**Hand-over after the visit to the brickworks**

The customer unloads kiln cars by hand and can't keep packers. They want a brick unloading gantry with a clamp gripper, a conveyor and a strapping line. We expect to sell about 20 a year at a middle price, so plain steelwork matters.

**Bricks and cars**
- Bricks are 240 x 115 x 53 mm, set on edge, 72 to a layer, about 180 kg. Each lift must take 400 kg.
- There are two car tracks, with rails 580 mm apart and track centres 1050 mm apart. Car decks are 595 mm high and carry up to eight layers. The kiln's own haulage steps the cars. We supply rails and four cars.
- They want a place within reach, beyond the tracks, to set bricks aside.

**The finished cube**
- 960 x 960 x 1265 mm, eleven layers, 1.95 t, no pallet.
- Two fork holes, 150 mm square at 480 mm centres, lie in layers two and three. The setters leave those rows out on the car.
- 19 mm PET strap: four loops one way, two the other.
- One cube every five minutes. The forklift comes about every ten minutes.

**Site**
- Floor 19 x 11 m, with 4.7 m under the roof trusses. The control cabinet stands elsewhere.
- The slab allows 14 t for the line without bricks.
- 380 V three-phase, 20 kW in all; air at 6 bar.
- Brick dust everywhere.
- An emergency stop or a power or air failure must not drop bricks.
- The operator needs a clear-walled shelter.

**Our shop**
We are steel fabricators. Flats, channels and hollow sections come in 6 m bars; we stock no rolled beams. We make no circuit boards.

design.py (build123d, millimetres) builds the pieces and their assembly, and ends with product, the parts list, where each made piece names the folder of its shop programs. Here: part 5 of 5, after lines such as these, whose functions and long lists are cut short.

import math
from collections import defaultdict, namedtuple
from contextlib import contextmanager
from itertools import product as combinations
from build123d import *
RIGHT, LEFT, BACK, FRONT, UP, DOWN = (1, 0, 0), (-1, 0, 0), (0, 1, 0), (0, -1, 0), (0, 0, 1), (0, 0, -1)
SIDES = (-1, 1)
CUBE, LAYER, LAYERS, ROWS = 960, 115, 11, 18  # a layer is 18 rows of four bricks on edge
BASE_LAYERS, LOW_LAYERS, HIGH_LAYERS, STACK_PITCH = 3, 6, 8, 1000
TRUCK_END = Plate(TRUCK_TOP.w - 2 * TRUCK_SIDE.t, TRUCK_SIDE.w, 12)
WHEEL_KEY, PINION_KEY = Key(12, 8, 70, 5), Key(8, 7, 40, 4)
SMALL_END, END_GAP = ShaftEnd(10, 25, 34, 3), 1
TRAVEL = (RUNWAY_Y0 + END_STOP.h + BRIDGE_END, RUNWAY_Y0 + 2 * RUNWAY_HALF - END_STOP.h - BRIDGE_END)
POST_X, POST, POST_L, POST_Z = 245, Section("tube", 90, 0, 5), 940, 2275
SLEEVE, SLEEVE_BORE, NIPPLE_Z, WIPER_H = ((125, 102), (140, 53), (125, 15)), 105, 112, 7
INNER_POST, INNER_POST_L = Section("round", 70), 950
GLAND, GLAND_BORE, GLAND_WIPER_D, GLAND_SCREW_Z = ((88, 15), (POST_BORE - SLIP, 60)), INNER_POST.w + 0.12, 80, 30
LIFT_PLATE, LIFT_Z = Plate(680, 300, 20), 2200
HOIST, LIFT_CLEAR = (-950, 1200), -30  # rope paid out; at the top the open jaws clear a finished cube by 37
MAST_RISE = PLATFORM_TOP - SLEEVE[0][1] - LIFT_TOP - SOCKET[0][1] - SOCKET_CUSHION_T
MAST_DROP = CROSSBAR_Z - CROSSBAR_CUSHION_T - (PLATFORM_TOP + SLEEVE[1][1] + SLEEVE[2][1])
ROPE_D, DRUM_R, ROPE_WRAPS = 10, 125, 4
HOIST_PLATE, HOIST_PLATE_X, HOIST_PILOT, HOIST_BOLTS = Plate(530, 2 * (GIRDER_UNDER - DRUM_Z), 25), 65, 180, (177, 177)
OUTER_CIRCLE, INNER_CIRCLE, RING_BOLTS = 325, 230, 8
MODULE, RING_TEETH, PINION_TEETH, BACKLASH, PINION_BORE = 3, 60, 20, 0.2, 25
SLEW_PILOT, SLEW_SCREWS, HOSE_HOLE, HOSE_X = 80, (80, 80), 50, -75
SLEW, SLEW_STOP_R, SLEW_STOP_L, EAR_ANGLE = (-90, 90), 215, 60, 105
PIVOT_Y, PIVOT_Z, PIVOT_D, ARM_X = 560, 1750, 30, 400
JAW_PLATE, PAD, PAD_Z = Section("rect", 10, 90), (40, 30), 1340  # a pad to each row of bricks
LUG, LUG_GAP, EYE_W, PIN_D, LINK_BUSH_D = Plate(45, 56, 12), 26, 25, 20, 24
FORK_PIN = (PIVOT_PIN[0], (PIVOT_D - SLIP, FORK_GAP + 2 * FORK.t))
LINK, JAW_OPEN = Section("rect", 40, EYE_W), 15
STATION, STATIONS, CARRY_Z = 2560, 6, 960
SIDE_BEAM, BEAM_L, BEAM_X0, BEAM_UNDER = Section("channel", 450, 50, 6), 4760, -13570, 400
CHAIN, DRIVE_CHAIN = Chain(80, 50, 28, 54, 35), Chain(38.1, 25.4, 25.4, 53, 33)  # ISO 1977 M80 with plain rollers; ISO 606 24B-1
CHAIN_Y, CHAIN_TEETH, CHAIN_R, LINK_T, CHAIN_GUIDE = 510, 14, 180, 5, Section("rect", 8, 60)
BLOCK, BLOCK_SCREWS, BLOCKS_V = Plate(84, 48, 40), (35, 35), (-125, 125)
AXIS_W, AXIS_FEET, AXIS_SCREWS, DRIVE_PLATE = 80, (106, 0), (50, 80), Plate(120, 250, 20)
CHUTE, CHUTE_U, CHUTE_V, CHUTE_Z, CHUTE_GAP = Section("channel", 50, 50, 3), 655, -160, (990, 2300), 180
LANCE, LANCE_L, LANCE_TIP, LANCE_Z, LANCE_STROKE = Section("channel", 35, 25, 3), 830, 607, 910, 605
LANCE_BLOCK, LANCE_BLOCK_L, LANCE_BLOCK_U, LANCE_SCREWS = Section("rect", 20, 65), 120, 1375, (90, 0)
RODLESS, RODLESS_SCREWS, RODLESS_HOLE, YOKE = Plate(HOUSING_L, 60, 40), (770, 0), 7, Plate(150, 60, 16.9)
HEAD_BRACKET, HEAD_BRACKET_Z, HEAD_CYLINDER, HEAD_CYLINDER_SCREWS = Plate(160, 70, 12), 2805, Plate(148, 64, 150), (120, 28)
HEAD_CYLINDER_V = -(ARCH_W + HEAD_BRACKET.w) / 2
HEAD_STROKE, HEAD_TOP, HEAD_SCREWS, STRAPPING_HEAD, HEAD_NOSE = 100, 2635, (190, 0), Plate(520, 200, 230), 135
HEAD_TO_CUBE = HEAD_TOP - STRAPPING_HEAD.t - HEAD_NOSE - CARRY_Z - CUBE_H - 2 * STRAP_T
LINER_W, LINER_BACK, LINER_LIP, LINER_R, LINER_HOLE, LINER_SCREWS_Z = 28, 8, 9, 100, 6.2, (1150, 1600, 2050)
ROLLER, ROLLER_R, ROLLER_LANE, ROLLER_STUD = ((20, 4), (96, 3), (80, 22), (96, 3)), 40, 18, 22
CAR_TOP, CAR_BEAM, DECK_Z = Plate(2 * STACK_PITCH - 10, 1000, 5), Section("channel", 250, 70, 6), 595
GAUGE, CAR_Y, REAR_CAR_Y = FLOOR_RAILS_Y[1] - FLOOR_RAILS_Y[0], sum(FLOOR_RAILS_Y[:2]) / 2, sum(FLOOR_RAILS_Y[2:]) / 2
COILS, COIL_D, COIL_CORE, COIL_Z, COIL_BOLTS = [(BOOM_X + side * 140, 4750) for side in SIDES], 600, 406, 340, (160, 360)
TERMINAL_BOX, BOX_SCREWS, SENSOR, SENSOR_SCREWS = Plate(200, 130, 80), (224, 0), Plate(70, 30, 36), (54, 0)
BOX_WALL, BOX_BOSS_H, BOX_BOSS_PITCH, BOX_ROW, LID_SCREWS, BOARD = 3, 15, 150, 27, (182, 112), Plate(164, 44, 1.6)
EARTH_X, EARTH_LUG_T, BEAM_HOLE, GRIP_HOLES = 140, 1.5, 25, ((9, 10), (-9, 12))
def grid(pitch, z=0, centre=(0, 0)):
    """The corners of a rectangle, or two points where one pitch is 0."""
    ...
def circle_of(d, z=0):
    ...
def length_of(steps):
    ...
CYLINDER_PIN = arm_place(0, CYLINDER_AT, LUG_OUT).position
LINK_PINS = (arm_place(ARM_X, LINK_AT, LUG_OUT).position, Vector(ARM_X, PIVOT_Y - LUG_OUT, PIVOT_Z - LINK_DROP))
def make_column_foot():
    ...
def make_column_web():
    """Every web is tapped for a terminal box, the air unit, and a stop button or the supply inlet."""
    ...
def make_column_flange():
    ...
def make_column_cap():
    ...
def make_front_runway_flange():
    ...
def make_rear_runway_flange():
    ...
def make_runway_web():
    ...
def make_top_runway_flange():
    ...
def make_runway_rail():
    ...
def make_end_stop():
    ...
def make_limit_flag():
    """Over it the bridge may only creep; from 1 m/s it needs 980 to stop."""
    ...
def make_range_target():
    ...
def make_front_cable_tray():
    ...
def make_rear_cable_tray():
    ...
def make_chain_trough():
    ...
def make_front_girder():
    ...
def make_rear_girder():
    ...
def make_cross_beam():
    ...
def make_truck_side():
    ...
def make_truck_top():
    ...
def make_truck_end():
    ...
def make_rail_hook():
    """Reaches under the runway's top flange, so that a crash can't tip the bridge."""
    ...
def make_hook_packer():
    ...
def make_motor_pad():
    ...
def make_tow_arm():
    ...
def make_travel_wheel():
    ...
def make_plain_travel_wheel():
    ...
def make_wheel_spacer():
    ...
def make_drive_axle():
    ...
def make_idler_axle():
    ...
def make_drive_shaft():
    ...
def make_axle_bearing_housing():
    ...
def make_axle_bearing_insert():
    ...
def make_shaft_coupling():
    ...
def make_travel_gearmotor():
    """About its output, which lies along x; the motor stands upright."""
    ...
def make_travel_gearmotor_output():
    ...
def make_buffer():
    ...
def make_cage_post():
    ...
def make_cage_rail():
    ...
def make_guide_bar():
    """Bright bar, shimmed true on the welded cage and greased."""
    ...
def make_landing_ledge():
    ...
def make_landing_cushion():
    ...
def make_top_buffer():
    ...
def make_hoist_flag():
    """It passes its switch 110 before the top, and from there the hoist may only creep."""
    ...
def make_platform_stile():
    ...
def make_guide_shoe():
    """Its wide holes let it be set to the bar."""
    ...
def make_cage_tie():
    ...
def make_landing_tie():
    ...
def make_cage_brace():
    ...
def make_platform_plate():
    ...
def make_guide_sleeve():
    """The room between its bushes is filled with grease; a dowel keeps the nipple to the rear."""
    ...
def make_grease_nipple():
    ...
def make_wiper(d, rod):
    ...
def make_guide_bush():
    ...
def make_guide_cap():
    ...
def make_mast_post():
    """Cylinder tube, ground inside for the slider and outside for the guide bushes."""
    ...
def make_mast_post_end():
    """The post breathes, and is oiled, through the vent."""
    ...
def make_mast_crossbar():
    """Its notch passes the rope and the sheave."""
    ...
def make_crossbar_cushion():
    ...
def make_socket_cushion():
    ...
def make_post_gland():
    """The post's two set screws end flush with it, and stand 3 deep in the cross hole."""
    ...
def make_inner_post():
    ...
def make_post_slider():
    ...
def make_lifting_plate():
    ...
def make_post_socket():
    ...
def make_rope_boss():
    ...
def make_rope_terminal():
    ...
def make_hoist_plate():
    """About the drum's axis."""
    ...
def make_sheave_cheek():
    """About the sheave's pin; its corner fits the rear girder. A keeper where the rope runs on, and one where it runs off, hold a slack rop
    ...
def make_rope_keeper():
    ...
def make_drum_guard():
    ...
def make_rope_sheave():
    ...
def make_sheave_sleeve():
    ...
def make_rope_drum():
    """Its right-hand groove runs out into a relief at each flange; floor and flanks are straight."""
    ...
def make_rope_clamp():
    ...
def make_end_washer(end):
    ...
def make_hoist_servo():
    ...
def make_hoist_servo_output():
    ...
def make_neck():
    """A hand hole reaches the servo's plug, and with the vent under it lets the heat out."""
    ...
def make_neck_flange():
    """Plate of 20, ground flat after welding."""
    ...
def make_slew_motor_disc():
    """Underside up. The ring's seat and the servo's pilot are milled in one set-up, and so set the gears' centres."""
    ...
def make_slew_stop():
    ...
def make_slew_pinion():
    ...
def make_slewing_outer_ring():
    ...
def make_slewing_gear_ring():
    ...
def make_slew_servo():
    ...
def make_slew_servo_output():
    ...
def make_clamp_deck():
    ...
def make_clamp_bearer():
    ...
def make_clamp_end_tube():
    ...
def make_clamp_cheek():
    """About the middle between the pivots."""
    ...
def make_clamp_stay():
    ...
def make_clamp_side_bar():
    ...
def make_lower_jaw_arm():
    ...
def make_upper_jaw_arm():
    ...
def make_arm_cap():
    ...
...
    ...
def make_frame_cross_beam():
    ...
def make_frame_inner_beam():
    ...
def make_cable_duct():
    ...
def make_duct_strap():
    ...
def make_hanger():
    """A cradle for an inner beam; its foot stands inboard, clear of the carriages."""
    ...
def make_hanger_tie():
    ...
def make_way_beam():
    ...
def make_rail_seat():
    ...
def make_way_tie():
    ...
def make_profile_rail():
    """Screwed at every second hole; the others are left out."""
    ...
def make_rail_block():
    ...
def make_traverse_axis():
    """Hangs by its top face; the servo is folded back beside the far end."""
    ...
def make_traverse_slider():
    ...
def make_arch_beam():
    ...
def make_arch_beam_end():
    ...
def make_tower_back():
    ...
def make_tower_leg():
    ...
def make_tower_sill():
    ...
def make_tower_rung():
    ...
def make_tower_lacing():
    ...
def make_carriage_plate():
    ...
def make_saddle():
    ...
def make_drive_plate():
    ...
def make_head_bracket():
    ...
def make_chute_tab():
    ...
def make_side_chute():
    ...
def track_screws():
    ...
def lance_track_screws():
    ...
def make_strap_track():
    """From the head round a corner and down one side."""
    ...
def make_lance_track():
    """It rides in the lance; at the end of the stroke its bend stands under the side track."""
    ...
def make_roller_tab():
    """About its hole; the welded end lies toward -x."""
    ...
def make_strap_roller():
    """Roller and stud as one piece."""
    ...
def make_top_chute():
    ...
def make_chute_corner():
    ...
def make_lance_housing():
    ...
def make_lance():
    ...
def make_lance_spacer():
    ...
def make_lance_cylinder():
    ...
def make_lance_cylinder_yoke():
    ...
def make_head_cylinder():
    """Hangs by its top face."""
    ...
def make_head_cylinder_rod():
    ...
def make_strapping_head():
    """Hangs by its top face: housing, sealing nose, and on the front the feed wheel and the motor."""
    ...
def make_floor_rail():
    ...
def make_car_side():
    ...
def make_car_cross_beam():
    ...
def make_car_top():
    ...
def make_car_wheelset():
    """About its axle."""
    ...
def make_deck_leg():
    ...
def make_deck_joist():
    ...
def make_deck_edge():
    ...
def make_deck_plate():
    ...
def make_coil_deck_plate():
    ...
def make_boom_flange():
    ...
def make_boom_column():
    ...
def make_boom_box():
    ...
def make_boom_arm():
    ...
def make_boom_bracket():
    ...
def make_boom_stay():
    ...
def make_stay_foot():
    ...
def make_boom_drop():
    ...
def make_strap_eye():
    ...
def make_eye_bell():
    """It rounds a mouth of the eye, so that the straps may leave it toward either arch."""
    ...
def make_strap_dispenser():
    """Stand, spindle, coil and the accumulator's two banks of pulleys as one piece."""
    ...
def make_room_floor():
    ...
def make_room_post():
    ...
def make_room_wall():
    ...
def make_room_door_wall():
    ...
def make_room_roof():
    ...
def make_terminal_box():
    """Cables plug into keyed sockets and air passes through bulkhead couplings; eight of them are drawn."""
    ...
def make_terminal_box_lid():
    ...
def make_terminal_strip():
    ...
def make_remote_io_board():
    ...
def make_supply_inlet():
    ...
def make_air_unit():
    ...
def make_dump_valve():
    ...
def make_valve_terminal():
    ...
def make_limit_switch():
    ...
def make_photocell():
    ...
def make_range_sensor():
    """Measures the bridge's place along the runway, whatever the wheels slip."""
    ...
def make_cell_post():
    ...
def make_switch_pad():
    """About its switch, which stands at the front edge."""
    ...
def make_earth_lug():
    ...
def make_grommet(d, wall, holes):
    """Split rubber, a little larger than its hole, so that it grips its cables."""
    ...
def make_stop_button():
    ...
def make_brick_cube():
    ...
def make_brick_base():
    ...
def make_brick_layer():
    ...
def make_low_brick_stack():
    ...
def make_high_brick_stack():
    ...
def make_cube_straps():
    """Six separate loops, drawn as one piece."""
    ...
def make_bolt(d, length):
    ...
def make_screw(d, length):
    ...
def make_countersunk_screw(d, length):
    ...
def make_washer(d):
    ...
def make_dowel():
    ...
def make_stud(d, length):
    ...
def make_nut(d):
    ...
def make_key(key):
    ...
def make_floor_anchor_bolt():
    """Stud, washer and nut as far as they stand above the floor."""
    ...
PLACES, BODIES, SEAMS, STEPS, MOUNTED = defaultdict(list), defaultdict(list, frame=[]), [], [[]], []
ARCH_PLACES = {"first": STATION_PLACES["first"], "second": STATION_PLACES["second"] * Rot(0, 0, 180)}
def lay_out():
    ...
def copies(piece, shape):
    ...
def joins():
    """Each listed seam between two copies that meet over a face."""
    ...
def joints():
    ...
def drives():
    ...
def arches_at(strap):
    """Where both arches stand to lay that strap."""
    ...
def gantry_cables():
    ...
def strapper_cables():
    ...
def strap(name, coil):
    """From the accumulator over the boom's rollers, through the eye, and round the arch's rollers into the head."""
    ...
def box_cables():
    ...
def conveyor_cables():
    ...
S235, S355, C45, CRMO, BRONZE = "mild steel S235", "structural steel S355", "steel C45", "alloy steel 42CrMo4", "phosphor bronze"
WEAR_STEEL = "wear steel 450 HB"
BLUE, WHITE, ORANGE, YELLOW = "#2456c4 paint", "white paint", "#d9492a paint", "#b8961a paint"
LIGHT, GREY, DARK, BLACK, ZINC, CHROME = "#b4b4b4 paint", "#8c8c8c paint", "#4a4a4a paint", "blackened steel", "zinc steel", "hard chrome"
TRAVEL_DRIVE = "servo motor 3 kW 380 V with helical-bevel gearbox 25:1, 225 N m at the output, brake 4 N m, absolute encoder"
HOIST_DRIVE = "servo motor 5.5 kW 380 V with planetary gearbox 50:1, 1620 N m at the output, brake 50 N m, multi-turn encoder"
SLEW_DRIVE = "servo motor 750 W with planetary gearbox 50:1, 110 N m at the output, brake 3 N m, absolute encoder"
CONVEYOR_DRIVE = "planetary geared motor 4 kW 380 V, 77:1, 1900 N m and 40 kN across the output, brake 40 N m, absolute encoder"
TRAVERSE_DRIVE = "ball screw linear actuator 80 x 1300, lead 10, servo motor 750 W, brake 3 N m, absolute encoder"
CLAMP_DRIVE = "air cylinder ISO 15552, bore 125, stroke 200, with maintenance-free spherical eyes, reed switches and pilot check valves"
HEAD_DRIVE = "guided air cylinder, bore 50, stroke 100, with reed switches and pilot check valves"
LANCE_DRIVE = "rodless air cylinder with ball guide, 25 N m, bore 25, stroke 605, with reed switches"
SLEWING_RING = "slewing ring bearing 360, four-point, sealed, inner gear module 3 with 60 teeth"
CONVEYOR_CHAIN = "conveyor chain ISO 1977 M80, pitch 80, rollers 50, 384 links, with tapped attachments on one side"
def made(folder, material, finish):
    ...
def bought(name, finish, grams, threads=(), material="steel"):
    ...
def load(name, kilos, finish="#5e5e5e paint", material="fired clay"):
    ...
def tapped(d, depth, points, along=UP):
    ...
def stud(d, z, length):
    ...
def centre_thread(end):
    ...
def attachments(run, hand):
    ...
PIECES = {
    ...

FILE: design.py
    "Motor pad": made("motor_pad", S355, WHITE),
    "Tow arm": made("tow_arm", S235, WHITE),
    "Travel wheel": made("travel_wheel", C45, BLACK),
    "Plain travel wheel": made("plain_travel_wheel", C45, BLACK),
    "Wheel spacer": made("wheel_spacer", S355, BLACK),
    "Drive axle": made("drive_axle", C45, BLACK),
    "Idler axle": made("idler_axle", C45, BLACK),
    "Drive shaft": made("drive_shaft", C45, ORANGE),
    "Cage post": made("cage_post", S235, WHITE),
    "Cage rail": made("cage_rail", S235, WHITE),
    "Guide bar": made("guide_bar", C45, ZINC),
    "Platform stile": made("platform_stile", S355, WHITE),
    "Guide shoe": made("guide_shoe", BRONZE, "bronze"),
    "Cage tie": made("cage_tie", S235, WHITE),
    "Landing tie": made("landing_tie", S235, WHITE),
    "Landing ledge": made("landing_ledge", S235, WHITE),
    "Landing cushion": made("landing_cushion", "rubber NR", "black rubber"),
    "Cage brace": made("cage_brace", S235, WHITE),
    "Platform plate": made("platform_plate", S235, WHITE),
    "Hoist flag": made("hoist_flag", S235, WHITE),
    "Guide sleeve": made("guide_sleeve", S355, BLACK),
    "Guide bush": made("guide_bush", BRONZE, "bronze"),
    "Guide cap": made("guide_cap", S235, WHITE),

    "Mast post": made("mast_post", S355, CHROME),
    "Mast post end": made("mast_post_end", S355, CHROME),
    "Mast crossbar": made("mast_crossbar", S355, GREY),
    "Crossbar cushion": made("crossbar_cushion", "rubber NR", "black rubber"),
    "Post gland": made("post_gland", BRONZE, "bronze"),
    "Inner post": made("inner_post", C45, CHROME),
    "Post slider": made("post_slider", BRONZE, "bronze"),
    "Lifting plate": made("lifting_plate", S355, LIGHT),
    "Post socket": made("post_socket", S355, LIGHT),
    "Socket cushion": made("socket_cushion", "rubber NR", "black rubber"),
    "Rope boss": made("rope_boss", S355, LIGHT),
    "Hoist plate": made("hoist_plate", S355, WHITE),
    "Sheave cheek": made("sheave_cheek", S355, WHITE),
    "Rope keeper": made("rope_keeper", S235, WHITE),
    "Drum guard": made("drum_guard", S235, WHITE),
    "Rope drum": made("rope_drum", S355, WHITE),
    "Neck": made("neck", S355, LIGHT),
    "Neck flange": made("neck_flange", S355, LIGHT),
    "Slew motor disc": made("slew_motor_disc", S355, LIGHT),
    "Slew pinion": made("slew_pinion", CRMO, BLACK),
    "Slew stop": made("slew_stop", S355, LIGHT),
    "Clamp deck": made("clamp_deck", S355, LIGHT),
    "Clamp bearer": made("clamp_bearer", S355, LIGHT),
    "Clamp end tube": made("clamp_end_tube", S355, LIGHT),
    "Clamp cheek": made("clamp_cheek", S355, LIGHT),
    "Clamp stay": made("clamp_stay", S355, LIGHT),
    "Clamp side bar": made("clamp_side_bar", S355, LIGHT),
    "Lower jaw arm": made("lower_jaw_arm", S355, ORANGE),
    "Upper jaw arm": made("upper_jaw_arm", S355, ORANGE),
    "Arm cap": made("arm_cap", S235, ORANGE),
    "Jaw rung": made("jaw_rung", S355, ORANGE),
    "Jaw beam": made("jaw_beam", S355, ORANGE),
    "Jaw plate": made("jaw_plate", S355, ORANGE),
    "Pivot boss": made("pivot_boss", S355, ORANGE),
    "Pivot pin": made("pivot_pin", CRMO, BLACK),
    "Clevis lug": made("clevis_lug", S355, ORANGE),
    "Cylinder lug": made("cylinder_lug", S355, ORANGE),
    "Fork pin": made("fork_pin", CRMO, BLACK),
    "Jaw link": made("jaw_link", S355, LIGHT),
    "Leg foot": made("leg_foot", S235, BLUE),
    "Conveyor leg": made("conveyor_leg", S235, BLUE),
    "Leg tie": made("leg_tie", S235, BLUE),
    "End frame tie": made("end_frame_tie", S235, BLUE),
    "Side beam": made("side_beam", S235, BLUE),
    "Wired side beam": made("wired_side_beam", S235, BLUE),
    "Splice plate": made("splice_plate", S235, BLUE),
    "Cross member": made("cross_member", S235, BLUE),
    "Chain track": made("chain_track", S355, GREY),
    "Chain guide": made("chain_guide", S355, GREY),
    "Cell post": made("cell_post", S235, BLUE),
    "Switch pad": made("switch_pad", S235, GREY),
    "Return ledge": made("return_ledge", S235, GREY),
    "Motor bed": made("motor_bed", S235, BLUE),
    "Gearmotor pad": made("gearmotor_pad", S235, BLUE),
    "Head plate": made("head_plate", S235, BLUE),
    "Jack lug": made("jack_lug", S235, BLUE),
    "Tail plate": made("tail_plate", S235, BLUE),
    "Tail cap": made("tail_cap", S235, BLUE),
    "Tail post": made("tail_post", S355, BLUE),
    "Take-up nut": made("take_up_nut", S355, ZINC),
    "Head shaft": made("head_shaft", C45, ORANGE),
    "Tail shaft": made("tail_shaft", CRMO, ORANGE),
    "Conveyor sprocket": made("conveyor_sprocket", WEAR_STEEL, ZINC),
    "Sprocket hub": made("sprocket_hub", S355, ZINC),
    "Carrier bar": made("carrier_bar", S355, ORANGE),
    "Sole plate": made("sole_plate", S235, BLUE),
    "Frame foot": made("frame_foot", S235, BLUE),
    "Frame post": made("frame_post", S235, BLUE),
    "Post cap": made("post_cap", S235, BLUE),
    "Frame pad": made("frame_pad", S235, BLUE),
    "Frame tie": made("frame_tie", S235, BLUE),
    "Frame packer": made("frame_packer", S235, BLUE),
    "Frame long beam": made("frame_long_beam", S235, BLUE),
    "Frame cross beam": made("frame_cross_beam", S235, BLUE),
    "Frame inner beam": made("frame_inner_beam", S235, BLUE),
    "Cable duct": made("cable_duct", S235, GREY),
    "Duct strap": made("duct_strap", S235, GREY),
    "Hanger": made("hanger", S235, BLUE),
    "Hanger tie": made("hanger_tie", S235, BLUE),
    "Way beam": made("way_beam", S235, LIGHT),
    "Rail seat": made("rail_seat", S235, LIGHT),
    "Way tie": made("way_tie", S235, LIGHT),
    "Arch beam": made("arch_beam", S235, ORANGE),
    "Arch beam end": made("arch_beam_end", S235, ORANGE),
    "Tower back": made("tower_back", S235, ORANGE),
    "Tower leg": made("tower_leg", S235, ORANGE),
    "Tower sill": made("tower_sill", S235, ORANGE),
    "Tower rung": made("tower_rung", S235, ORANGE),
    "Tower lacing": made("tower_lacing", S235, ORANGE),
    "Carriage plate": made("carriage_plate", S235, ORANGE),
    "Saddle": made("saddle", S235, ORANGE),
    "Drive plate": made("drive_plate", S235, ORANGE),
    "Head bracket": made("head_bracket", S235, ORANGE),
    "Roller tab": made("roller_tab", S235, ORANGE),
    "Chute tab": made("chute_tab", S235, GREY),
    "Side chute": made("side_chute", S235, GREY),
    "Top chute": made("top_chute", S235, GREY),
    "Chute corner": made("chute_corner", S235, GREY),
    "Lance housing": made("lance_housing", S235, ORANGE),
    "Lance": made("lance", S235, ZINC),
    "Lance spacer": made("lance_spacer", S235, ZINC),
    "Floor rail": made("floor_rail", S355, DARK),
    "Car side": made("car_side", S235, YELLOW),
    "Car cross beam": made("car_cross_beam", S235, YELLOW),
    "Car top": made("car_top", S235, YELLOW),
    "Deck foot": made("leg_foot", S235, LIGHT),
    "Deck leg": made("deck_leg", S235, LIGHT),
    "Deck joist": made("deck_joist", S235, LIGHT),
    "Deck edge": made("deck_edge", S235, LIGHT),
    "Deck plate": made("deck_plate", S235, LIGHT),
    "Coil deck plate": made("coil_deck_plate", S235, LIGHT),
    "Boom flange": made("boom_flange", S235, WHITE),
    "Boom column": made("boom_column", S235, WHITE),
    "Boom box": made("boom_box", S235, WHITE),
    "Boom arm": made("boom_arm", S235, WHITE),
    "Boom bracket": made("boom_bracket", S235, WHITE),
    "Boom stay": made("boom_stay", S235, WHITE),
    "Stay foot": made("stay_foot", S235, WHITE),
    "Boom drop": made("boom_drop", S235, WHITE),
    "Strap eye": made("strap_eye", S235, ORANGE),
    "Eye bell": made("eye_bell", "acetal (POM)", "white plastic"),
    "Room floor": made("room_floor", "acrylic", "white plastic"),
    "Room post": made("room_post", S235, WHITE),
    "Room wall": made("room_wall", "acrylic", "clear"),
    "Room door wall": made("room_door_wall", "acrylic", "clear"),
    "Room roof": made("room_roof", "acrylic", "clear"),
    "Travel gearmotor": bought(TRAVEL_DRIVE, "#33486e paint", 38000),
    "Travel gearmotor output": bought(TRAVEL_DRIVE, "steel", 2700),
    "Shaft coupling": bought("flexible clamp coupling 35/50, 400 N m", BLACK, 3900),
    "Axle bearing housing": bought("flange bearing unit UCFL207, sealed, with clamp collar", LIGHT, 900),
    "Axle bearing insert": bought("flange bearing unit UCFL207, sealed, with clamp collar", "steel", 300),
    "Buffer": bought("crane buffer 100 x 100, 800 J, with M12 stud", "grey rubber", 900, stud(12, 0, TRUCK_END.t), "rubber NR"),
    "Top buffer": bought("rubber buffer 30 x 25 with M8 stud", "black rubber", 35, stud(8, 0, 10), "rubber NR"),
    "Grease nipple": bought("grease nipple DIN 71412 A M6", ZINC, 3, stud(6, 0, 6)),
    "Post wiper": bought("metal-cased rod wiper 90 x 105 x 7", "black rubber", 45, material="rubber NBR"),
    "Inner post wiper": bought("metal-cased rod wiper 70 x 80 x 7", "black rubber", 20, material="rubber NBR"),
    "Hoist servo": bought(HOIST_DRIVE, WHITE, 85000, tapped(16, 35, grid(HOIST_BOLTS))),
    "Hoist servo output": bought(HOIST_DRIVE, "steel", 4900),
    "Rope sheave": bought("rope sheave 250 for 10 mm rope, on two sealed ball bearings", ZINC, 8000),
    "Sheave sleeve": bought("rope sheave 250 for 10 mm rope, on two sealed ball bearings", "steel", 160),
    "Load pin": bought("load measuring pin 30, 40 kN, 24 V, with M12 in its end", "steel", 400, tapped(12, 24, [(0, 0, length_of(FORK_PIN))], DOWN)),
    "Rope clamp": bought("rope clamp plate for 10 mm wire rope", ZINC, 220),
    "Rope terminal": bought("swaged stud terminal M20 for 10 mm wire rope", ZINC, 400, stud(20, 0, 40)),
    "Slew servo": bought(SLEW_DRIVE, "black paint", 7500, tapped(6, 13, grid(SLEW_SCREWS))),
    "Slew servo output": bought(SLEW_DRIVE, "steel", 500, centre_thread(SMALL_END)),
    "Slewing outer ring": bought(SLEWING_RING, BLACK, 15000),
    "Slewing gear ring": bought(SLEWING_RING, BLACK, 11000, tapped(12, 30, circle_of(INNER_CIRCLE))),
    "Clamp cylinder": bought(CLAMP_DRIVE, GREY, 9600),
    "Clamp cylinder rod": bought(CLAMP_DRIVE, "chrome", 4400),
    "Jaw pad": bought("rubber buffer 40 x 30, 45 Shore A, with M8 stud", "black rubber", 60, stud(8, 0, JAW_PLATE.w - 1), "rubber NR"),
    "Pivot bush": bought("self-lubricating bronze bush with graphite plugs, 30 x 36 x 30", "bronze", 80, material=BRONZE),
    "Link bush": bought("self-lubricating bronze bush with graphite plugs, 20 x 24 x 25", "bronze", 30, material=BRONZE),
    "Pin keeper": bought("washer DIN 440 14 x 45", ZINC, 55),
    "Shoulder screw": bought("shoulder screw ISO 7379 20 x 50, M16", BLACK, 230, stud(16, -LUG_GAP - 2 * LUG.t, 22)),
    "Conveyor gearmotor": bought(CONVEYOR_DRIVE, "#33486e paint", 115000),
    "Conveyor gearmotor output": bought(CONVEYOR_DRIVE, "steel", 3800),
    "Motor sprocket": bought("sprocket 24B-1, 17 hardened teeth, bore 110", BLACK, 6600),
    "Drive sprocket": bought("sprocket 24B-1, 30 hardened teeth, bore 110", BLACK, 17500),
    "Drive chain": bought("roller chain 24B-1, 78 links", BLACK, 13000),
    "Conveyor chain": bought(CONVEYOR_CHAIN, "steel", 135000, attachments(-1, -1)),
    "Carrying chain run": bought(CONVEYOR_CHAIN, ZINC, 100000, attachments(1, -1)),
    "Rear conveyor chain": bought(CONVEYOR_CHAIN, "steel", 135000, attachments(-1, 1)),
    "Rear carrying chain run": bought(CONVEYOR_CHAIN, ZINC, 100000, attachments(1, 1)),
    "Head bearing housing": bought("flange bearing unit UCF214, sealed, with clamp collar", BLUE, 4400),
    "Head bearing insert": bought("flange bearing unit UCF214, sealed, with clamp collar", "steel", 1500),
    "Take-up housing": bought("take-up bearing unit UCT214, sealed, with clamp collar", GREY, 5600),
    "Take-up insert": bought("take-up bearing unit UCT214, sealed, with clamp collar", "steel", 1500),
    "Locking bush": bought("keyless taper clamp bush 70 x 110 x 50, 6800 N m", "steel", 2200),
    "Profile rail": bought("linear guide HGR25 profile rail with HGH25CA blocks", "steel", 5500),
    "Rail block": bought("linear guide HGR25 profile rail with HGH25CA blocks", "steel", 510, tapped(6, 8, grid(BLOCK_SCREWS, BLOCK.t), DOWN)),
    "Traverse axis": bought(TRAVERSE_DRIVE, "aluminium", 21000),
    "Traverse slider": bought(TRAVERSE_DRIVE, "aluminium", 1200, tapped(8, 18, grid(AXIS_SCREWS))),
    "Head cylinder": bought(HEAD_DRIVE, "aluminium", 3600, tapped(8, 18, grid(HEAD_CYLINDER_SCREWS), DOWN)),
    "Head cylinder rod": bought(HEAD_DRIVE, "steel", 2400),
    "Strapping head": bought("friction-weld strapping head for 19 mm PET, 2.5 kN, 400 V 3 A", GREY, 45000, tapped(10, 20, grid(HEAD_SCREWS, 0, (0, HEAD_CYLINDER_V - CHUTE_V)), DOWN)),
    "Strap track": bought("strap track for 19 mm strap, with a bend, flared mouths and yielding lips, sold with the head", "aluminium", 1600, tapped(5, LINER_BACK, track_screws(), LEFT), "aluminium"),
    "Lance track": bought("bayonet strap track for 19 mm strap, with a bend, flared mouths and yielding lips, sold with the head", "aluminium", 630, tapped(5, LINER_BACK, lance_track_screws(), FRONT), "aluminium"),
    "Strap roller": bought("flanged strap roller 80 on sealed ball bearings, with M10 stud", "aluminium", 480, stud(10, 0, ROLLER_STUD), "aluminium"),
    "Lance cylinder": bought(LANCE_DRIVE, "aluminium", 4200, tapped(6, 14, grid(RODLESS_SCREWS))),
    "Lance cylinder yoke": bought(LANCE_DRIVE, "aluminium", 420, tapped(6, 15, grid(LANCE_SCREWS))),
    "Car wheelset": bought("kiln car wheelset 300 with axle boxes", DARK, 75000),
    "Strap dispenser": bought("braked strap coil dispenser, 406 core, with a pulley accumulator for 2 m, and coil", GREY, 52000),
    "Terminal box": bought("terminal box IP65 with keyed sockets and earth stud", LIGHT, 1100, tapped(5, 12, grid(LID_SCREWS, TERMINAL_BOX.t) + grid((BOX_BOSS_PITCH, 2 * BOX_ROW), BOX_BOSS_H), DOWN), "aluminium"),
    "Terminal box lid": bought("lid with gasket for the IP65 box", LIGHT, 210, material="aluminium"),
    "Terminal strip": bought("double-deck terminal blocks 6 mm2, 41 A, 34 ways, on DIN rail 35", "grey plastic", 480, material="PA6"),
    "Remote IO board": bought("remote I/O board 24 V, 16 inputs, field bus", "green plastic", 70, material="FR4"),
    "Supply inlet": bought("modular heavy supply inlet connector, size 24B, 380 V: 9 poles of 40 A, 27 of 10 A, and earth", GREY, 520, material="aluminium"),
    "Air unit": bought("air service unit G1/2: shut-off valve, filter, regulator, 6 bar", "aluminium", 1800),
    "Dump valve": bought("safety dump valve G1/2, 24 V, two channels, with soft start", "aluminium", 800),
    "Valve terminal": bought("valve terminal, 5/3 solenoid valves 24 V that exhaust at rest, with sensor inputs", "black plastic", 900),
    "Range sensor": bought("laser distance sensor 24 V, 10 m", "black plastic", 110),
    "Earth lug": bought("earth ring terminal M6, 6 mm2", "copper", 4, material="copper"),
    "Neck grommet": bought("split grommet 50 for two cables", "black rubber", 55, material="rubber EPDM"),
    "Beam grommet": bought("split grommet 25 for one cable", "black rubber", 7, material="rubber EPDM"),
    "Limit switch": bought("inductive limit switch 24 V, turnable head, range 35 mm", "black plastic", 90),
    "Photocell": bought("photocell 24 V", "black plastic", 90),
    "Stop button": bought("emergency stop button, two channels, in its box", "#d8b010 plastic", 250),
    "Floor anchor bolt": bought("resin anchor bolt M16 with washer and nut", ZINC, 120),
    "Small end washer": bought("washer DIN 440 11 x 34", ZINC, 19),
    "Key 8x7": bought("parallel key DIN 6885 A 8 x 7 x 40", "steel", 17),
    "Key 12x8": bought("parallel key DIN 6885 A 12 x 8 x 70", "steel", 50),
    "Brick cube": load("cube of fired bricks", 1950),
    "Brick base": load("three layers of bricks with fork holes", 500),
    "Brick layer": load("layer of 72 bricks", 180),
    "Low brick stack": load("six layers of bricks", 990),
    "High brick stack": load("eight layers of bricks", 1320),
    "Cube straps": {**load("PET strap band 19 mm, six loops", 1, "#46a846 plastic", "PET"), "flexible": True},
    "Dowel": {"bought": "ISO2338 8x20"},
    "Bolt M10x30": {"bought": "ISO4017 M10x30"},
    "Bolt M10x55": {"bought": "ISO4017 M10x55"},
    "Bolt M12x25": {"bought": "ISO4017 M12x25"},
    "Bolt M12x30": {"bought": "ISO4017 M12x30"},
    "Bolt M12x40": {"bought": "ISO4017 M12x40"},
    "Bolt M12x80": {"bought": "ISO4017 M12x80"},
    "Bolt M12x120": {"bought": "ISO4017 M12x120"},
    "Bolt M16x30": {"bought": "ISO4017 M16x30"},
    "Bolt M16x35": {"bought": "ISO4017 M16x35"},
    "Bolt M16x40": {"bought": "ISO4017 M16x40"},
    "Bolt M16x45": {"bought": "ISO4017 M16x45"},
    "Bolt M16x50": {"bought": "ISO4017 M16x50"},
    "Bolt M16x60": {"bought": "ISO4017 M16x60"},
    "Bolt M16x140": {"bought": "ISO4017 M16x140"},
    "Nut M10": {"bought": "ISO4032 M10"},
    "Nut M16": {"bought": "ISO4032 M16"},
    "Nut M20": {"bought": "ISO4032 M20"},
    "Washer M16": {"bought": "ISO7089 M16"},
    "Screw M5x10": {"bought": "ISO4762 M5x10"},
    "Screw M5x12": {"bought": "ISO4762 M5x12"},
    "Screw M6x8": {"bought": "ISO4762 M6x8"},
    "Screw M6x12": {"bought": "ISO4762 M6x12"},
    "Screw M6x14": {"bought": "ISO4762 M6x14"},
    "Screw M6x20": {"bought": "ISO4762 M6x20"},
    "Screw M6x25": {"bought": "ISO4762 M6x25"},
    "Screw M6x80": {"bought": "ISO4762 M6x80"},
    "Screw M8x20": {"bought": "ISO4762 M8x20"},
    "Screw M8x25": {"bought": "ISO4762 M8x25"},
    "Screw M8x35": {"bought": "ISO4762 M8x35"},
    "Screw M10x20": {"bought": "ISO4762 M10x20"},
    "Screw M10x25": {"bought": "ISO4762 M10x25"},
    "Screw M12x60": {"bought": "ISO4762 M12x60"},
    "Countersunk screw M8x30": {"bought": "ISO10642 M8x30"},
    "Countersunk screw M8x40": {"bought": "ISO10642 M8x40"},
    "Set screw M8x8": {"bought": "ISO4026 M8x8"},
    "Stud M20x150": {"bought": "ROD M20x150"},
    "Stud M20x500": {"bought": "ROD M20x500"},
}

if __name__ == "__main__":
    lay_out()
    assembly = Compound(children=[
        *copies("Column foot", make_column_foot()),  # Column foot
        *copies("Column web", make_column_web()),  # Column web
        *copies("Column flange", make_column_flange()),  # Column flange
        *copies("Column cap", make_column_cap()),  # Column cap
        *copies("Front runway flange", make_front_runway_flange()),  # Front runway flange
        *copies("Rear runway flange", make_rear_runway_flange()),  # Rear runway flange
        *copies("Runway web", make_runway_web()),  # Runway web
        *copies("Top runway flange", make_top_runway_flange()),  # Top runway flange
        *copies("Runway rail", make_runway_rail()),  # Runway rail
        *copies("End stop", make_end_stop()),  # End stop
        *copies("Limit flag", make_limit_flag()),  # Limit flag
        *copies("Range target", make_range_target()),  # Range target
        *copies("Front cable tray", make_front_cable_tray()),  # Front cable tray
        *copies("Rear cable tray", make_rear_cable_tray()),  # Rear cable tray
        *copies("Chain trough", make_chain_trough()),  # Chain trough
        *copies("Front girder", make_front_girder()),  # Front girder
        *copies("Rear girder", make_rear_girder()),  # Rear girder
        *copies("Cross beam", make_cross_beam()),  # Cross beam
        *copies("Truck side", make_truck_side()),  # Truck side
        *copies("Truck top", make_truck_top()),  # Truck top
        *copies("Truck end", make_truck_end()),  # Truck end
        *copies("Rail hook", make_rail_hook()),  # Rail hook
        *copies("Hook packer", make_hook_packer()),  # Hook packer
        *copies("Motor pad", make_motor_pad()),  # Motor pad
        *copies("Tow arm", make_tow_arm()),  # Tow arm
        *copies("Travel wheel", make_travel_wheel()),  # Travel wheel
        *copies("Plain travel wheel", make_plain_travel_wheel()),  # Plain travel wheel
        *copies("Wheel spacer", make_wheel_spacer()),  # Wheel spacer
        *copies("Drive axle", make_drive_axle()),  # Drive axle
        *copies("Idler axle", make_idler_axle()),  # Idler axle
        *copies("Drive shaft", make_drive_shaft()),  # Drive shaft
        *copies("Cage post", make_cage_post()),  # Cage post
        *copies("Cage rail", make_cage_rail()),  # Cage rail
        *copies("Guide bar", make_guide_bar()),  # Guide bar
        *copies("Platform stile", make_platform_stile()),  # Platform stile
        *copies("Guide shoe", make_guide_shoe()),  # Guide shoe
        *copies("Cage tie", make_cage_tie()),  # Cage tie
        *copies("Landing tie", make_landing_tie()),  # Landing tie
        *copies("Landing ledge", make_landing_ledge()),  # Landing ledge
        *copies("Landing cushion", make_landing_cushion()),  # Landing cushion
        *copies("Cage brace", make_cage_brace()),  # Cage brace
        *copies("Platform plate", make_platform_plate()),  # Platform plate
        *copies("Hoist flag", make_hoist_flag()),  # Hoist flag
        *copies("Guide sleeve", make_guide_sleeve()),  # Guide sleeve
        *copies("Guide bush", make_guide_bush()),  # Guide bush
        *copies("Guide cap", make_guide_cap()),  # Guide cap
        *copies("Mast post", make_mast_post()),  # Mast post
        *copies("Mast post end", make_mast_post_end()),  # Mast post end
        *copies("Mast crossbar", make_mast_crossbar()),  # Mast crossbar
        *copies("Crossbar cushion", make_crossbar_cushion()),  # Crossbar cushion
        *copies("Post gland", make_post_gland()),  # Post gland
        *copies("Inner post", make_inner_post()),  # Inner post
        *copies("Post slider", make_post_slider()),  # Post slider
        *copies("Lifting plate", make_lifting_plate()),  # Lifting plate
        *copies("Post socket", make_post_socket()),  # Post socket
        *copies("Socket cushion", make_socket_cushion()),  # Socket cushion
        *copies("Rope boss", make_rope_boss()),  # Rope boss
        *copies("Hoist plate", make_hoist_plate()),  # Hoist plate
        *copies("Sheave cheek", make_sheave_cheek()),  # Sheave cheek
        *copies("Rope keeper", make_rope_keeper()),  # Rope keeper
        *copies("Drum guard", make_drum_guard()),  # Drum guard
        *copies("Rope drum", make_rope_drum()),  # Rope drum
        *copies("Neck", make_neck()),  # Neck
        *copies("Neck flange", make_neck_flange()),  # Neck flange
        *copies("Slew motor disc", make_slew_motor_disc()),  # Slew motor disc
        *copies("Slew pinion", make_slew_pinion()),  # Slew pinion
        *copies("Slew stop", make_slew_stop()),  # Slew stop
        *copies("Clamp deck", make_clamp_deck()),  # Clamp deck
        *copies("Clamp bearer", make_clamp_bearer()),  # Clamp bearer
        *copies("Clamp end tube", make_clamp_end_tube()),  # Clamp end tube
        *copies("Clamp cheek", make_clamp_cheek()),  # Clamp cheek
        *copies("Clamp stay", make_clamp_stay()),  # Clamp stay
        *copies("Clamp side bar", make_clamp_side_bar()),  # Clamp side bar
        *copies("Lower jaw arm", make_lower_jaw_arm()),  # Lower jaw arm
        *copies("Upper jaw arm", make_upper_jaw_arm()),  # Upper jaw arm
        *copies("Arm cap", make_arm_cap()),  # Arm cap
        *copies("Jaw rung", make_jaw_rung()),  # Jaw rung
        *copies("Jaw beam", make_jaw_beam()),  # Jaw beam
        *copies("Jaw plate", make_jaw_plate()),  # Jaw plate
        *copies("Pivot boss", make_pivot_boss()),  # Pivot boss
        *copies("Pivot pin", make_pivot_pin()),  # Pivot pin
        *copies("Clevis lug", make_clevis_lug()),  # Clevis lug
        *copies("Cylinder lug", make_cylinder_lug()),  # Cylinder lug
        *copies("Fork pin", make_fork_pin()),  # Fork pin
        *copies("Jaw link", make_jaw_link()),  # Jaw link
        *copies("Leg foot", make_leg_foot()),  # Leg foot
        *copies("Conveyor leg", make_conveyor_leg()),  # Conveyor leg
        *copies("Leg tie", make_leg_tie()),  # Leg tie
        *copies("End frame tie", make_end_frame_tie()),  # End frame tie
        *copies("Side beam", make_side_beam()),  # Side beam
        *copies("Wired side beam", make_wired_side_beam()),  # Wired side beam
        *copies("Splice plate", make_splice_plate()),  # Splice plate
        *copies("Cross member", make_cross_member()),  # Cross member
        *copies("Chain track", make_chain_track()),  # Chain track
        *copies("Chain guide", make_chain_guide()),  # Chain guide
        *copies("Cell post", make_cell_post()),  # Cell post
        *copies("Switch pad", make_switch_pad()),  # Switch pad
        *copies("Return ledge", make_return_ledge()),  # Return ledge
        *copies("Motor bed", make_motor_bed()),  # Motor bed
        *copies("Gearmotor pad", make_gearmotor_pad()),  # Gearmotor pad
        *copies("Head plate", make_head_plate()),  # Head plate
        *copies("Jack lug", make_jack_lug()),  # Jack lug
        *copies("Tail plate", make_tail_plate()),  # Tail plate
        *copies("Tail cap", make_tail_cap()),  # Tail cap
        *copies("Tail post", make_tail_post()),  # Tail post
        *copies("Take-up nut", make_take_up_nut()),  # Take-up nut
        *copies("Head shaft", make_head_shaft()),  # Head shaft
        *copies("Tail shaft", make_tail_shaft()),  # Tail shaft
        *copies("Conveyor sprocket", make_conveyor_sprocket()),  # Conveyor sprocket
        *copies("Sprocket hub", make_sprocket_hub()),  # Sprocket hub
        *copies("Carrier bar", make_carrier_bar()),  # Carrier bar
        *copies("Sole plate", make_sole_plate()),  # Sole plate
        *copies("Frame foot", make_frame_foot()),  # Frame foot
        *copies("Frame post", make_frame_post()),  # Frame post
        *copies("Post cap", make_post_cap()),  # Post cap
        *copies("Frame pad", make_frame_pad()),  # Frame pad
        *copies("Frame tie", make_frame_tie()),  # Frame tie
        *copies("Frame packer", make_frame_packer()),  # Frame packer
        *copies("Frame long beam", make_frame_long_beam()),  # Frame long beam
        *copies("Frame cross beam", make_frame_cross_beam()),  # Frame cross beam
        *copies("Frame inner beam", make_frame_inner_beam()),  # Frame inner beam
        *copies("Cable duct", make_cable_duct()),  # Cable duct
        *copies("Duct strap", make_duct_strap()),  # Duct strap
        *copies("Hanger", make_hanger()),  # Hanger
        *copies("Hanger tie", make_hanger_tie()),  # Hanger tie
        *copies("Way beam", make_way_beam()),  # Way beam
        *copies("Rail seat", make_rail_seat()),  # Rail seat
        *copies("Way tie", make_way_tie()),  # Way tie
        *copies("Arch beam", make_arch_beam()),  # Arch beam
        *copies("Arch beam end", make_arch_beam_end()),  # Arch beam end
        *copies("Tower back", make_tower_back()),  # Tower back
        *copies("Tower leg", make_tower_leg()),  # Tower leg
        *copies("Tower sill", make_tower_sill()),  # Tower sill
        *copies("Tower rung", make_tower_rung()),  # Tower rung
        *copies("Tower lacing", make_tower_lacing()),  # Tower lacing
        *copies("Carriage plate", make_carriage_plate()),  # Carriage plate
        *copies("Saddle", make_saddle()),  # Saddle
        *copies("Drive plate", make_drive_plate()),  # Drive plate
        *copies("Head bracket", make_head_bracket()),  # Head bracket
        *copies("Roller tab", make_roller_tab()),  # Roller tab
        *copies("Chute tab", make_chute_tab()),  # Chute tab
        *copies("Side chute", make_side_chute()),  # Side chute
        *copies("Top chute", make_top_chute()),  # Top chute
        *copies("Chute corner", make_chute_corner()),  # Chute corner
        *copies("Lance housing", make_lance_housing()),  # Lance housing
        *copies("Lance", make_lance()),  # Lance
        *copies("Lance spacer", make_lance_spacer()),  # Lance spacer
        *copies("Floor rail", make_floor_rail()),  # Floor rail
        *copies("Car side", make_car_side()),  # Car side
        *copies("Car cross beam", make_car_cross_beam()),  # Car cross beam
        *copies("Car top", make_car_top()),  # Car top
        *copies("Deck foot", make_leg_foot()),  # Deck foot
        *copies("Deck leg", make_deck_leg()),  # Deck leg
        *copies("Deck joist", make_deck_joist()),  # Deck joist
        *copies("Deck edge", make_deck_edge()),  # Deck edge
        *copies("Deck plate", make_deck_plate()),  # Deck plate
        *copies("Coil deck plate", make_coil_deck_plate()),  # Coil deck plate
        *copies("Boom flange", make_boom_flange()),  # Boom flange
        *copies("Boom column", make_boom_column()),  # Boom column
        *copies("Boom box", make_boom_box()),  # Boom box
        *copies("Boom arm", make_boom_arm()),  # Boom arm
        *copies("Boom bracket", make_boom_bracket()),  # Boom bracket
        *copies("Boom stay", make_boom_stay()),  # Boom stay
        *copies("Stay foot", make_stay_foot()),  # Stay foot
        *copies("Boom drop", make_boom_drop()),  # Boom drop
        *copies("Strap eye", make_strap_eye()),  # Strap eye
        *copies("Eye bell", make_eye_bell()),  # Eye bell
        *copies("Room floor", make_room_floor()),  # Room floor
        *copies("Room post", make_room_post()),  # Room post
        *copies("Room wall", make_room_wall()),  # Room wall
        *copies("Room door wall", make_room_door_wall()),  # Room door wall
        *copies("Room roof", make_room_roof()),  # Room roof
        *copies("Travel gearmotor", make_travel_gearmotor()),  # Travel gearmotor
        *copies("Travel gearmotor output", make_travel_gearmotor_output()),  # Travel gearmotor output
        *copies("Shaft coupling", make_shaft_coupling()),  # Shaft coupling
        *copies("Axle bearing housing", make_axle_bearing_housing()),  # Axle bearing housing
        *copies("Axle bearing insert", make_axle_bearing_insert()),  # Axle bearing insert
        *copies("Buffer", make_buffer()),  # Buffer
        *copies("Top buffer", make_top_buffer()),  # Top buffer
        *copies("Grease nipple", make_grease_nipple()),  # Grease nipple
        *copies("Post wiper", make_wiper(SLEEVE_BORE, POST.w)),  # Post wiper
        *copies("Inner post wiper", make_wiper(GLAND_WIPER_D, INNER_POST.w)),  # Inner post wiper
        *copies("Hoist servo", make_hoist_servo()),  # Hoist servo
        *copies("Hoist servo output", make_hoist_servo_output()),  # Hoist servo output
        *copies("Rope sheave", make_rope_sheave()),  # Rope sheave
        *copies("Sheave sleeve", make_sheave_sleeve()),  # Sheave sleeve
        *copies("Load pin", make_fork_pin()),  # Load pin
        *copies("Rope clamp", make_rope_clamp()),  # Rope clamp
        *copies("Rope terminal", make_rope_terminal()),  # Rope terminal
        *copies("Slew servo", make_slew_servo()),  # Slew servo
        *copies("Slew servo output", make_slew_servo_output()),  # Slew servo output
        *copies("Slewing outer ring", make_slewing_outer_ring()),  # Slewing outer ring
        *copies("Slewing gear ring", make_slewing_gear_ring()),  # Slewing gear ring
        *copies("Clamp cylinder", make_clamp_cylinder()),  # Clamp cylinder
        *copies("Clamp cylinder rod", make_clamp_cylinder_rod()),  # Clamp cylinder rod
        *copies("Jaw pad", make_jaw_pad()),  # Jaw pad
        *copies("Pivot bush", make_pivot_bush()),  # Pivot bush
        *copies("Link bush", make_link_bush()),  # Link bush
        *copies("Pin keeper", make_pin_keeper()),  # Pin keeper
        *copies("Shoulder screw", make_shoulder_screw()),  # Shoulder screw
        *copies("Conveyor gearmotor", make_conveyor_gearmotor()),  # Conveyor gearmotor
        *copies("Conveyor gearmotor output", make_conveyor_gearmotor_output()),  # Conveyor gearmotor output
        *copies("Motor sprocket", make_motor_sprocket()),  # Motor sprocket
        *copies("Drive sprocket", make_drive_sprocket()),  # Drive sprocket
        *copies("Drive chain", make_drive_chain()),  # Drive chain
        *copies("Conveyor chain", make_conveyor_chain(-1)),  # Conveyor chain
        *copies("Carrying chain run", make_carrying_chain_run(-1)),  # Carrying chain run
        *copies("Rear conveyor chain", make_conveyor_chain(1)),  # Rear conveyor chain
        *copies("Rear carrying chain run", make_carrying_chain_run(1)),  # Rear carrying chain run
        *copies("Head bearing housing", make_head_bearing_housing()),  # Head bearing housing
        *copies("Head bearing insert", make_head_bearing_insert()),  # Head bearing insert
        *copies("Take-up housing", make_take_up_housing()),  # Take-up housing
        *copies("Take-up insert", make_take_up_insert()),  # Take-up insert
        *copies("Locking bush", make_locking_bush()),  # Locking bush
        *copies("Profile rail", make_profile_rail()),  # Profile rail
        *copies("Rail block", make_rail_block()),  # Rail block
        *copies("Traverse axis", make_traverse_axis()),  # Traverse axis
        *copies("Traverse slider", make_traverse_slider()),  # Traverse slider
        *copies("Head cylinder", make_head_cylinder()),  # Head cylinder
        *copies("Head cylinder rod", make_head_cylinder_rod()),  # Head cylinder rod
        *copies("Strapping head", make_strapping_head()),  # Strapping head
        *copies("Strap track", make_strap_track()),  # Strap track
        *copies("Lance track", make_lance_track()),  # Lance track
        *copies("Strap roller", make_strap_roller()),  # Strap roller
        *copies("Lance cylinder", make_lance_cylinder()),  # Lance cylinder
        *copies("Lance cylinder yoke", make_lance_cylinder_yoke()),  # Lance cylinder yoke
        *copies("Car wheelset", make_car_wheelset()),  # Car wheelset
        *copies("Strap dispenser", make_strap_dispenser()),  # Strap dispenser
        *copies("Terminal box", make_terminal_box()),  # Terminal box
        *copies("Terminal box lid", make_terminal_box_lid()),  # Terminal box lid
        *copies("Terminal strip", make_terminal_strip()),  # Terminal strip
        *copies("Remote IO board", make_remote_io_board()),  # Remote IO board
        *copies("Supply inlet", make_supply_inlet()),  # Supply inlet
        *copies("Air unit", make_air_unit()),  # Air unit
        *copies("Dump valve", make_dump_valve()),  # Dump valve
        *copies("Valve terminal", make_valve_terminal()),  # Valve terminal
        *copies("Range sensor", make_range_sensor()),  # Range sensor
        *copies("Earth lug", make_earth_lug()),  # Earth lug
        *copies("Neck grommet", make_grommet(HOSE_HOLE, LIFT_PLATE.t, GRIP_HOLES)),  # Neck grommet
        *copies("Beam grommet", make_grommet(BEAM_HOLE, SIDE_BEAM.wall, [(0, 16)])),  # Beam grommet
        *copies("Limit switch", make_limit_switch()),  # Limit switch
        *copies("Photocell", make_photocell()),  # Photocell
        *copies("Stop button", make_stop_button()),  # Stop button
        *copies("Floor anchor bolt", make_floor_anchor_bolt()),  # Floor anchor bolt
        *copies("Small end washer", make_end_washer(SMALL_END)),  # Small end washer
        *copies("Key 8x7", make_key(PINION_KEY)),  # Key 8x7
        *copies("Key 12x8", make_key(WHEEL_KEY)),  # Key 12x8
        *copies("Brick cube", make_brick_cube()),  # Brick cube
        *copies("Brick base", make_brick_base()),  # Brick base
        *copies("Brick layer", make_brick_layer()),  # Brick layer
        *copies("Low brick stack", make_low_brick_stack()),  # Low brick stack
        *copies("High brick stack", make_high_brick_stack()),  # High brick stack
        *copies("Cube straps", make_cube_straps()),  # Cube straps

        *copies("Dowel", make_dowel()),  # Dowel
        *copies("Bolt M10x30", make_bolt(10, 30)),  # Bolt M10x30
        *copies("Bolt M10x55", make_bolt(10, 55)),  # Bolt M10x55
        *copies("Bolt M12x25", make_bolt(12, 25)),  # Bolt M12x25
        *copies("Bolt M12x30", make_bolt(12, 30)),  # Bolt M12x30
        *copies("Bolt M12x40", make_bolt(12, 40)),  # Bolt M12x40
        *copies("Bolt M12x80", make_bolt(12, 80)),  # Bolt M12x80
        *copies("Bolt M12x120", make_bolt(12, 120)),  # Bolt M12x120
        *copies("Bolt M16x30", make_bolt(16, 30)),  # Bolt M16x30
        *copies("Bolt M16x35", make_bolt(16, 35)),  # Bolt M16x35
        *copies("Bolt M16x40", make_bolt(16, 40)),  # Bolt M16x40
        *copies("Bolt M16x45", make_bolt(16, 45)),  # Bolt M16x45
        *copies("Bolt M16x50", make_bolt(16, 50)),  # Bolt M16x50
        *copies("Bolt M16x60", make_bolt(16, 60)),  # Bolt M16x60
        *copies("Bolt M16x140", make_bolt(16, 140)),  # Bolt M16x140
        *copies("Nut M10", make_nut(10)),  # Nut M10
        *copies("Nut M16", make_nut(16)),  # Nut M16
        *copies("Nut M20", make_nut(20)),  # Nut M20
        *copies("Washer M16", make_washer(16)),  # Washer M16
        *copies("Screw M5x10", make_screw(5, 10)),  # Screw M5x10
        *copies("Screw M5x12", make_screw(5, 12)),  # Screw M5x12
        *copies("Screw M6x8", make_screw(6, 8)),  # Screw M6x8
        *copies("Screw M6x12", make_screw(6, 12)),  # Screw M6x12
        *copies("Screw M6x14", make_screw(6, 14)),  # Screw M6x14
        *copies("Screw M6x20", make_screw(6, 20)),  # Screw M6x20
        *copies("Screw M6x25", make_screw(6, 25)),  # Screw M6x25
        *copies("Screw M6x80", make_screw(6, 80)),  # Screw M6x80
        *copies("Screw M8x20", make_screw(8, 20)),  # Screw M8x20
        *copies("Screw M8x25", make_screw(8, 25)),  # Screw M8x25
        *copies("Screw M8x35", make_screw(8, 35)),  # Screw M8x35
        *copies("Screw M10x20", make_screw(10, 20)),  # Screw M10x20
        *copies("Screw M10x25", make_screw(10, 25)),  # Screw M10x25
        *copies("Screw M12x60", make_screw(12, 60)),  # Screw M12x60
        *copies("Countersunk screw M8x30", make_countersunk_screw(8, 30)),  # Countersunk screw M8x30
        *copies("Countersunk screw M8x40", make_countersunk_screw(8, 40)),  # Countersunk screw M8x40
        *copies("Set screw M8x8", make_stud(8, 8)),  # Set screw M8x8
        *copies("Stud M20x150", make_stud(20, 150)),  # Stud M20x150
        *copies("Stud M20x500", make_stud(20, 500)),  # Stud M20x500
    ])
    strapping = {f"{name} {part}": stroke for name in ARCH_PLACES for part, stroke in (("head", HEAD_TO_CUBE), ("left lance", LANCE_STROKE), ("right lance", LANCE_STROKE))}
    released = dict.fromkeys(strapping, 0)
    product = {
        "name": "Brick unloading gantry robot with clamp gripper, conveyor and strapping line",
        "yearly": 20,
        "pieces": PIECES,
        "bodies": BODIES,
        "joins": joins(),
        "joints": joints(),
        "stops": [
            {"joint": "travel", "at": TRAVEL[0], "between": ["Buffer-1", "End stop-1"]},
            {"joint": "travel", "at": TRAVEL[1], "between": ["Buffer-4", "End stop-2"]},
            {"joint": "mast", "at": MAST_DROP, "between": ["Crossbar cushion-1", "Guide sleeve-1"]},
            {"joint": "platform", "at": 0, "between": ["Platform plate-1", "Landing cushion-1"]},
        ],
        "loops": [
            {"between": ["jaw link", "rear jaw"], "at": list(LINK_PINS[1]), "axis": RIGHT},
            *({"between": [hand + " rod", "front jaw"], "at": [side * ARM_X, CYLINDER_PIN.Y, CYLINDER_PIN.Z], "axis": RIGHT} for side, hand in zip(SIDES, ("left", "right"))),
        ],
        "couples": [
            *({"follows": body, "drive": "travel", "between": [wheel, f"Runway rail-{k}"], "friction": True}
              for body, wheel, k in (("drive wheels", "Travel wheel-1", 1), ("left idler", "Travel wheel-2", 1), ("right idler", "Plain travel wheel-2", 3))),
            *({"follows": wheel, "drive": "hoist", "ratio": math.degrees(1 / DRUM_R), "cable": True} for wheel in ("drum", "sheave")),
            {"follows": "slew pinion", "drive": "slew", "ratio": RING_TEETH / PINION_TEETH, "between": ["Slew pinion-1", "Slewing gear ring-1"]},
            {"follows": "conveyor motor", "drive": "conveyor", "between": ["Motor sprocket-1", "Drive sprocket-1"], "belt": "Drive chain-1"},
            {"follows": "head shaft", "drive": "conveyor", "between": ["Conveyor sprocket-1", "Conveyor sprocket-3"], "belt": "Conveyor chain-1"},
            {"follows": "carriers", "drive": "conveyor", "ratio": CHAIN_TEETH * CHAIN.pitch / 360, "between": ["Carrying chain run-1", "Conveyor sprocket-3"]},
        ],
        "followers": [{"joint": "platform", "between": ["Guide sleeve-1", "Socket cushion-1"], "toward": 1}, {"joint": "mast", "between": ["Post gland-1", "Socket cushion-1"], "toward": 1}],
        "drives": drives(),
        "tools": [{"on": "Clamp deck-1", "at": [0, 0, PAD_Z], "payload_kg": 400}],
        # The cabinet with PLC, drives and safety relay stands apart and is left out; its leads end at the three inlets.
        # Rails: 380 V three-phase 40 A from its isolator, with a breaker for each drive; 24 V 10 A, fused, from its power supply;
        #   air at 6 bar from the air unit. Each box earths its structure by a lug, and each motor's cable has an earth core.
        # Each motor has its own poles in an inlet: three phases, two for the brake, two for the encoder; 24 V and bus take six more.
        # Travel, hoist, slew: servo drives of 20, 40 and 8 A peak; a hybrid cable each from the column's box through the
        #   runway's trough and the bridge's box. With a stop button, 31 poles.
        # Conveyor: an inverter of 16 A with a brake output; a hybrid cable from the conveyor's box. 13 poles.
        # Arch traverses: two servo drives of 8 A. Strapping heads: two contactors, 3 A. All from the frame's box;
        #   with a stop button and the dump valve, 34 poles.
        # Valve terminals, with the cylinders' reed switches: 24 V and bus, in one sheath with their air hose.
        # Limit switches, range sensor, load pin (slack rope and overload):
        #   inputs of the remote I/O boards in the boxes.
        # Stop buttons: two channels to the safety relay. The drives ramp down, then it cuts them and drops the brakes. It vents
        #   the arches at once through the dump valve; pilot check valves hold the heads up and the clamp shut.
        # The control indexes the conveyor only with lances and heads withdrawn, the first arch parked, the clamp clear of the cubes
        # Runs between two bodies are spiral cables, or lie in an energy chain in the runway's trough; they are drawn bare
        "cables": gantry_cables() + strapper_cables() + [strap(name, coil) for name, coil in zip(ARCH_PLACES, reversed(COILS))] + conveyor_cables() + box_cables(),
        "order": STEPS[0],  # chains are laid on open and closed by a link
        "stands": False,
        "mounted": MOUNTED,  # feet are anchored; the rails are grouted, and the room and the loose cube only stand there
        "show": [
            {"move": {"hoist": -MAST_RISE, **arches_at(0)}, "seconds": 0.7},
            {"move": {"travel": CAR_Y, **strapping}, "seconds": 1.1},
            {"move": {"hoist": CARRY_Z - DECK_Z + (BASE_LAYERS - LOW_LAYERS) * LAYER, **released}, "seconds": 0.6},
            {"move": {"jaws": JAW_OPEN, **arches_at(-1)}, "seconds": 0.7},
            {"move": {"jaws": 0, **strapping}, "seconds": 0.5},
            {"move": {"hoist": -MAST_RISE, **released}, "seconds": 0.6},
            {"move": {"travel": 0, "slew": SLEW[1], "first arch": 0, "second arch": 0}, "seconds": 1.2},
            {"move": {"hoist": 0}, "seconds": 0.5},
            {"move": {"hoist": HOIST[0]}, "seconds": 0.6},
            {"move": {"conveyor": 220}, "seconds": 1.3},
        ],
        "spec": {"grams": 12_000_000, "volts": 380, "watts": 20000},  # the mass is an estimate, without bricks
    }
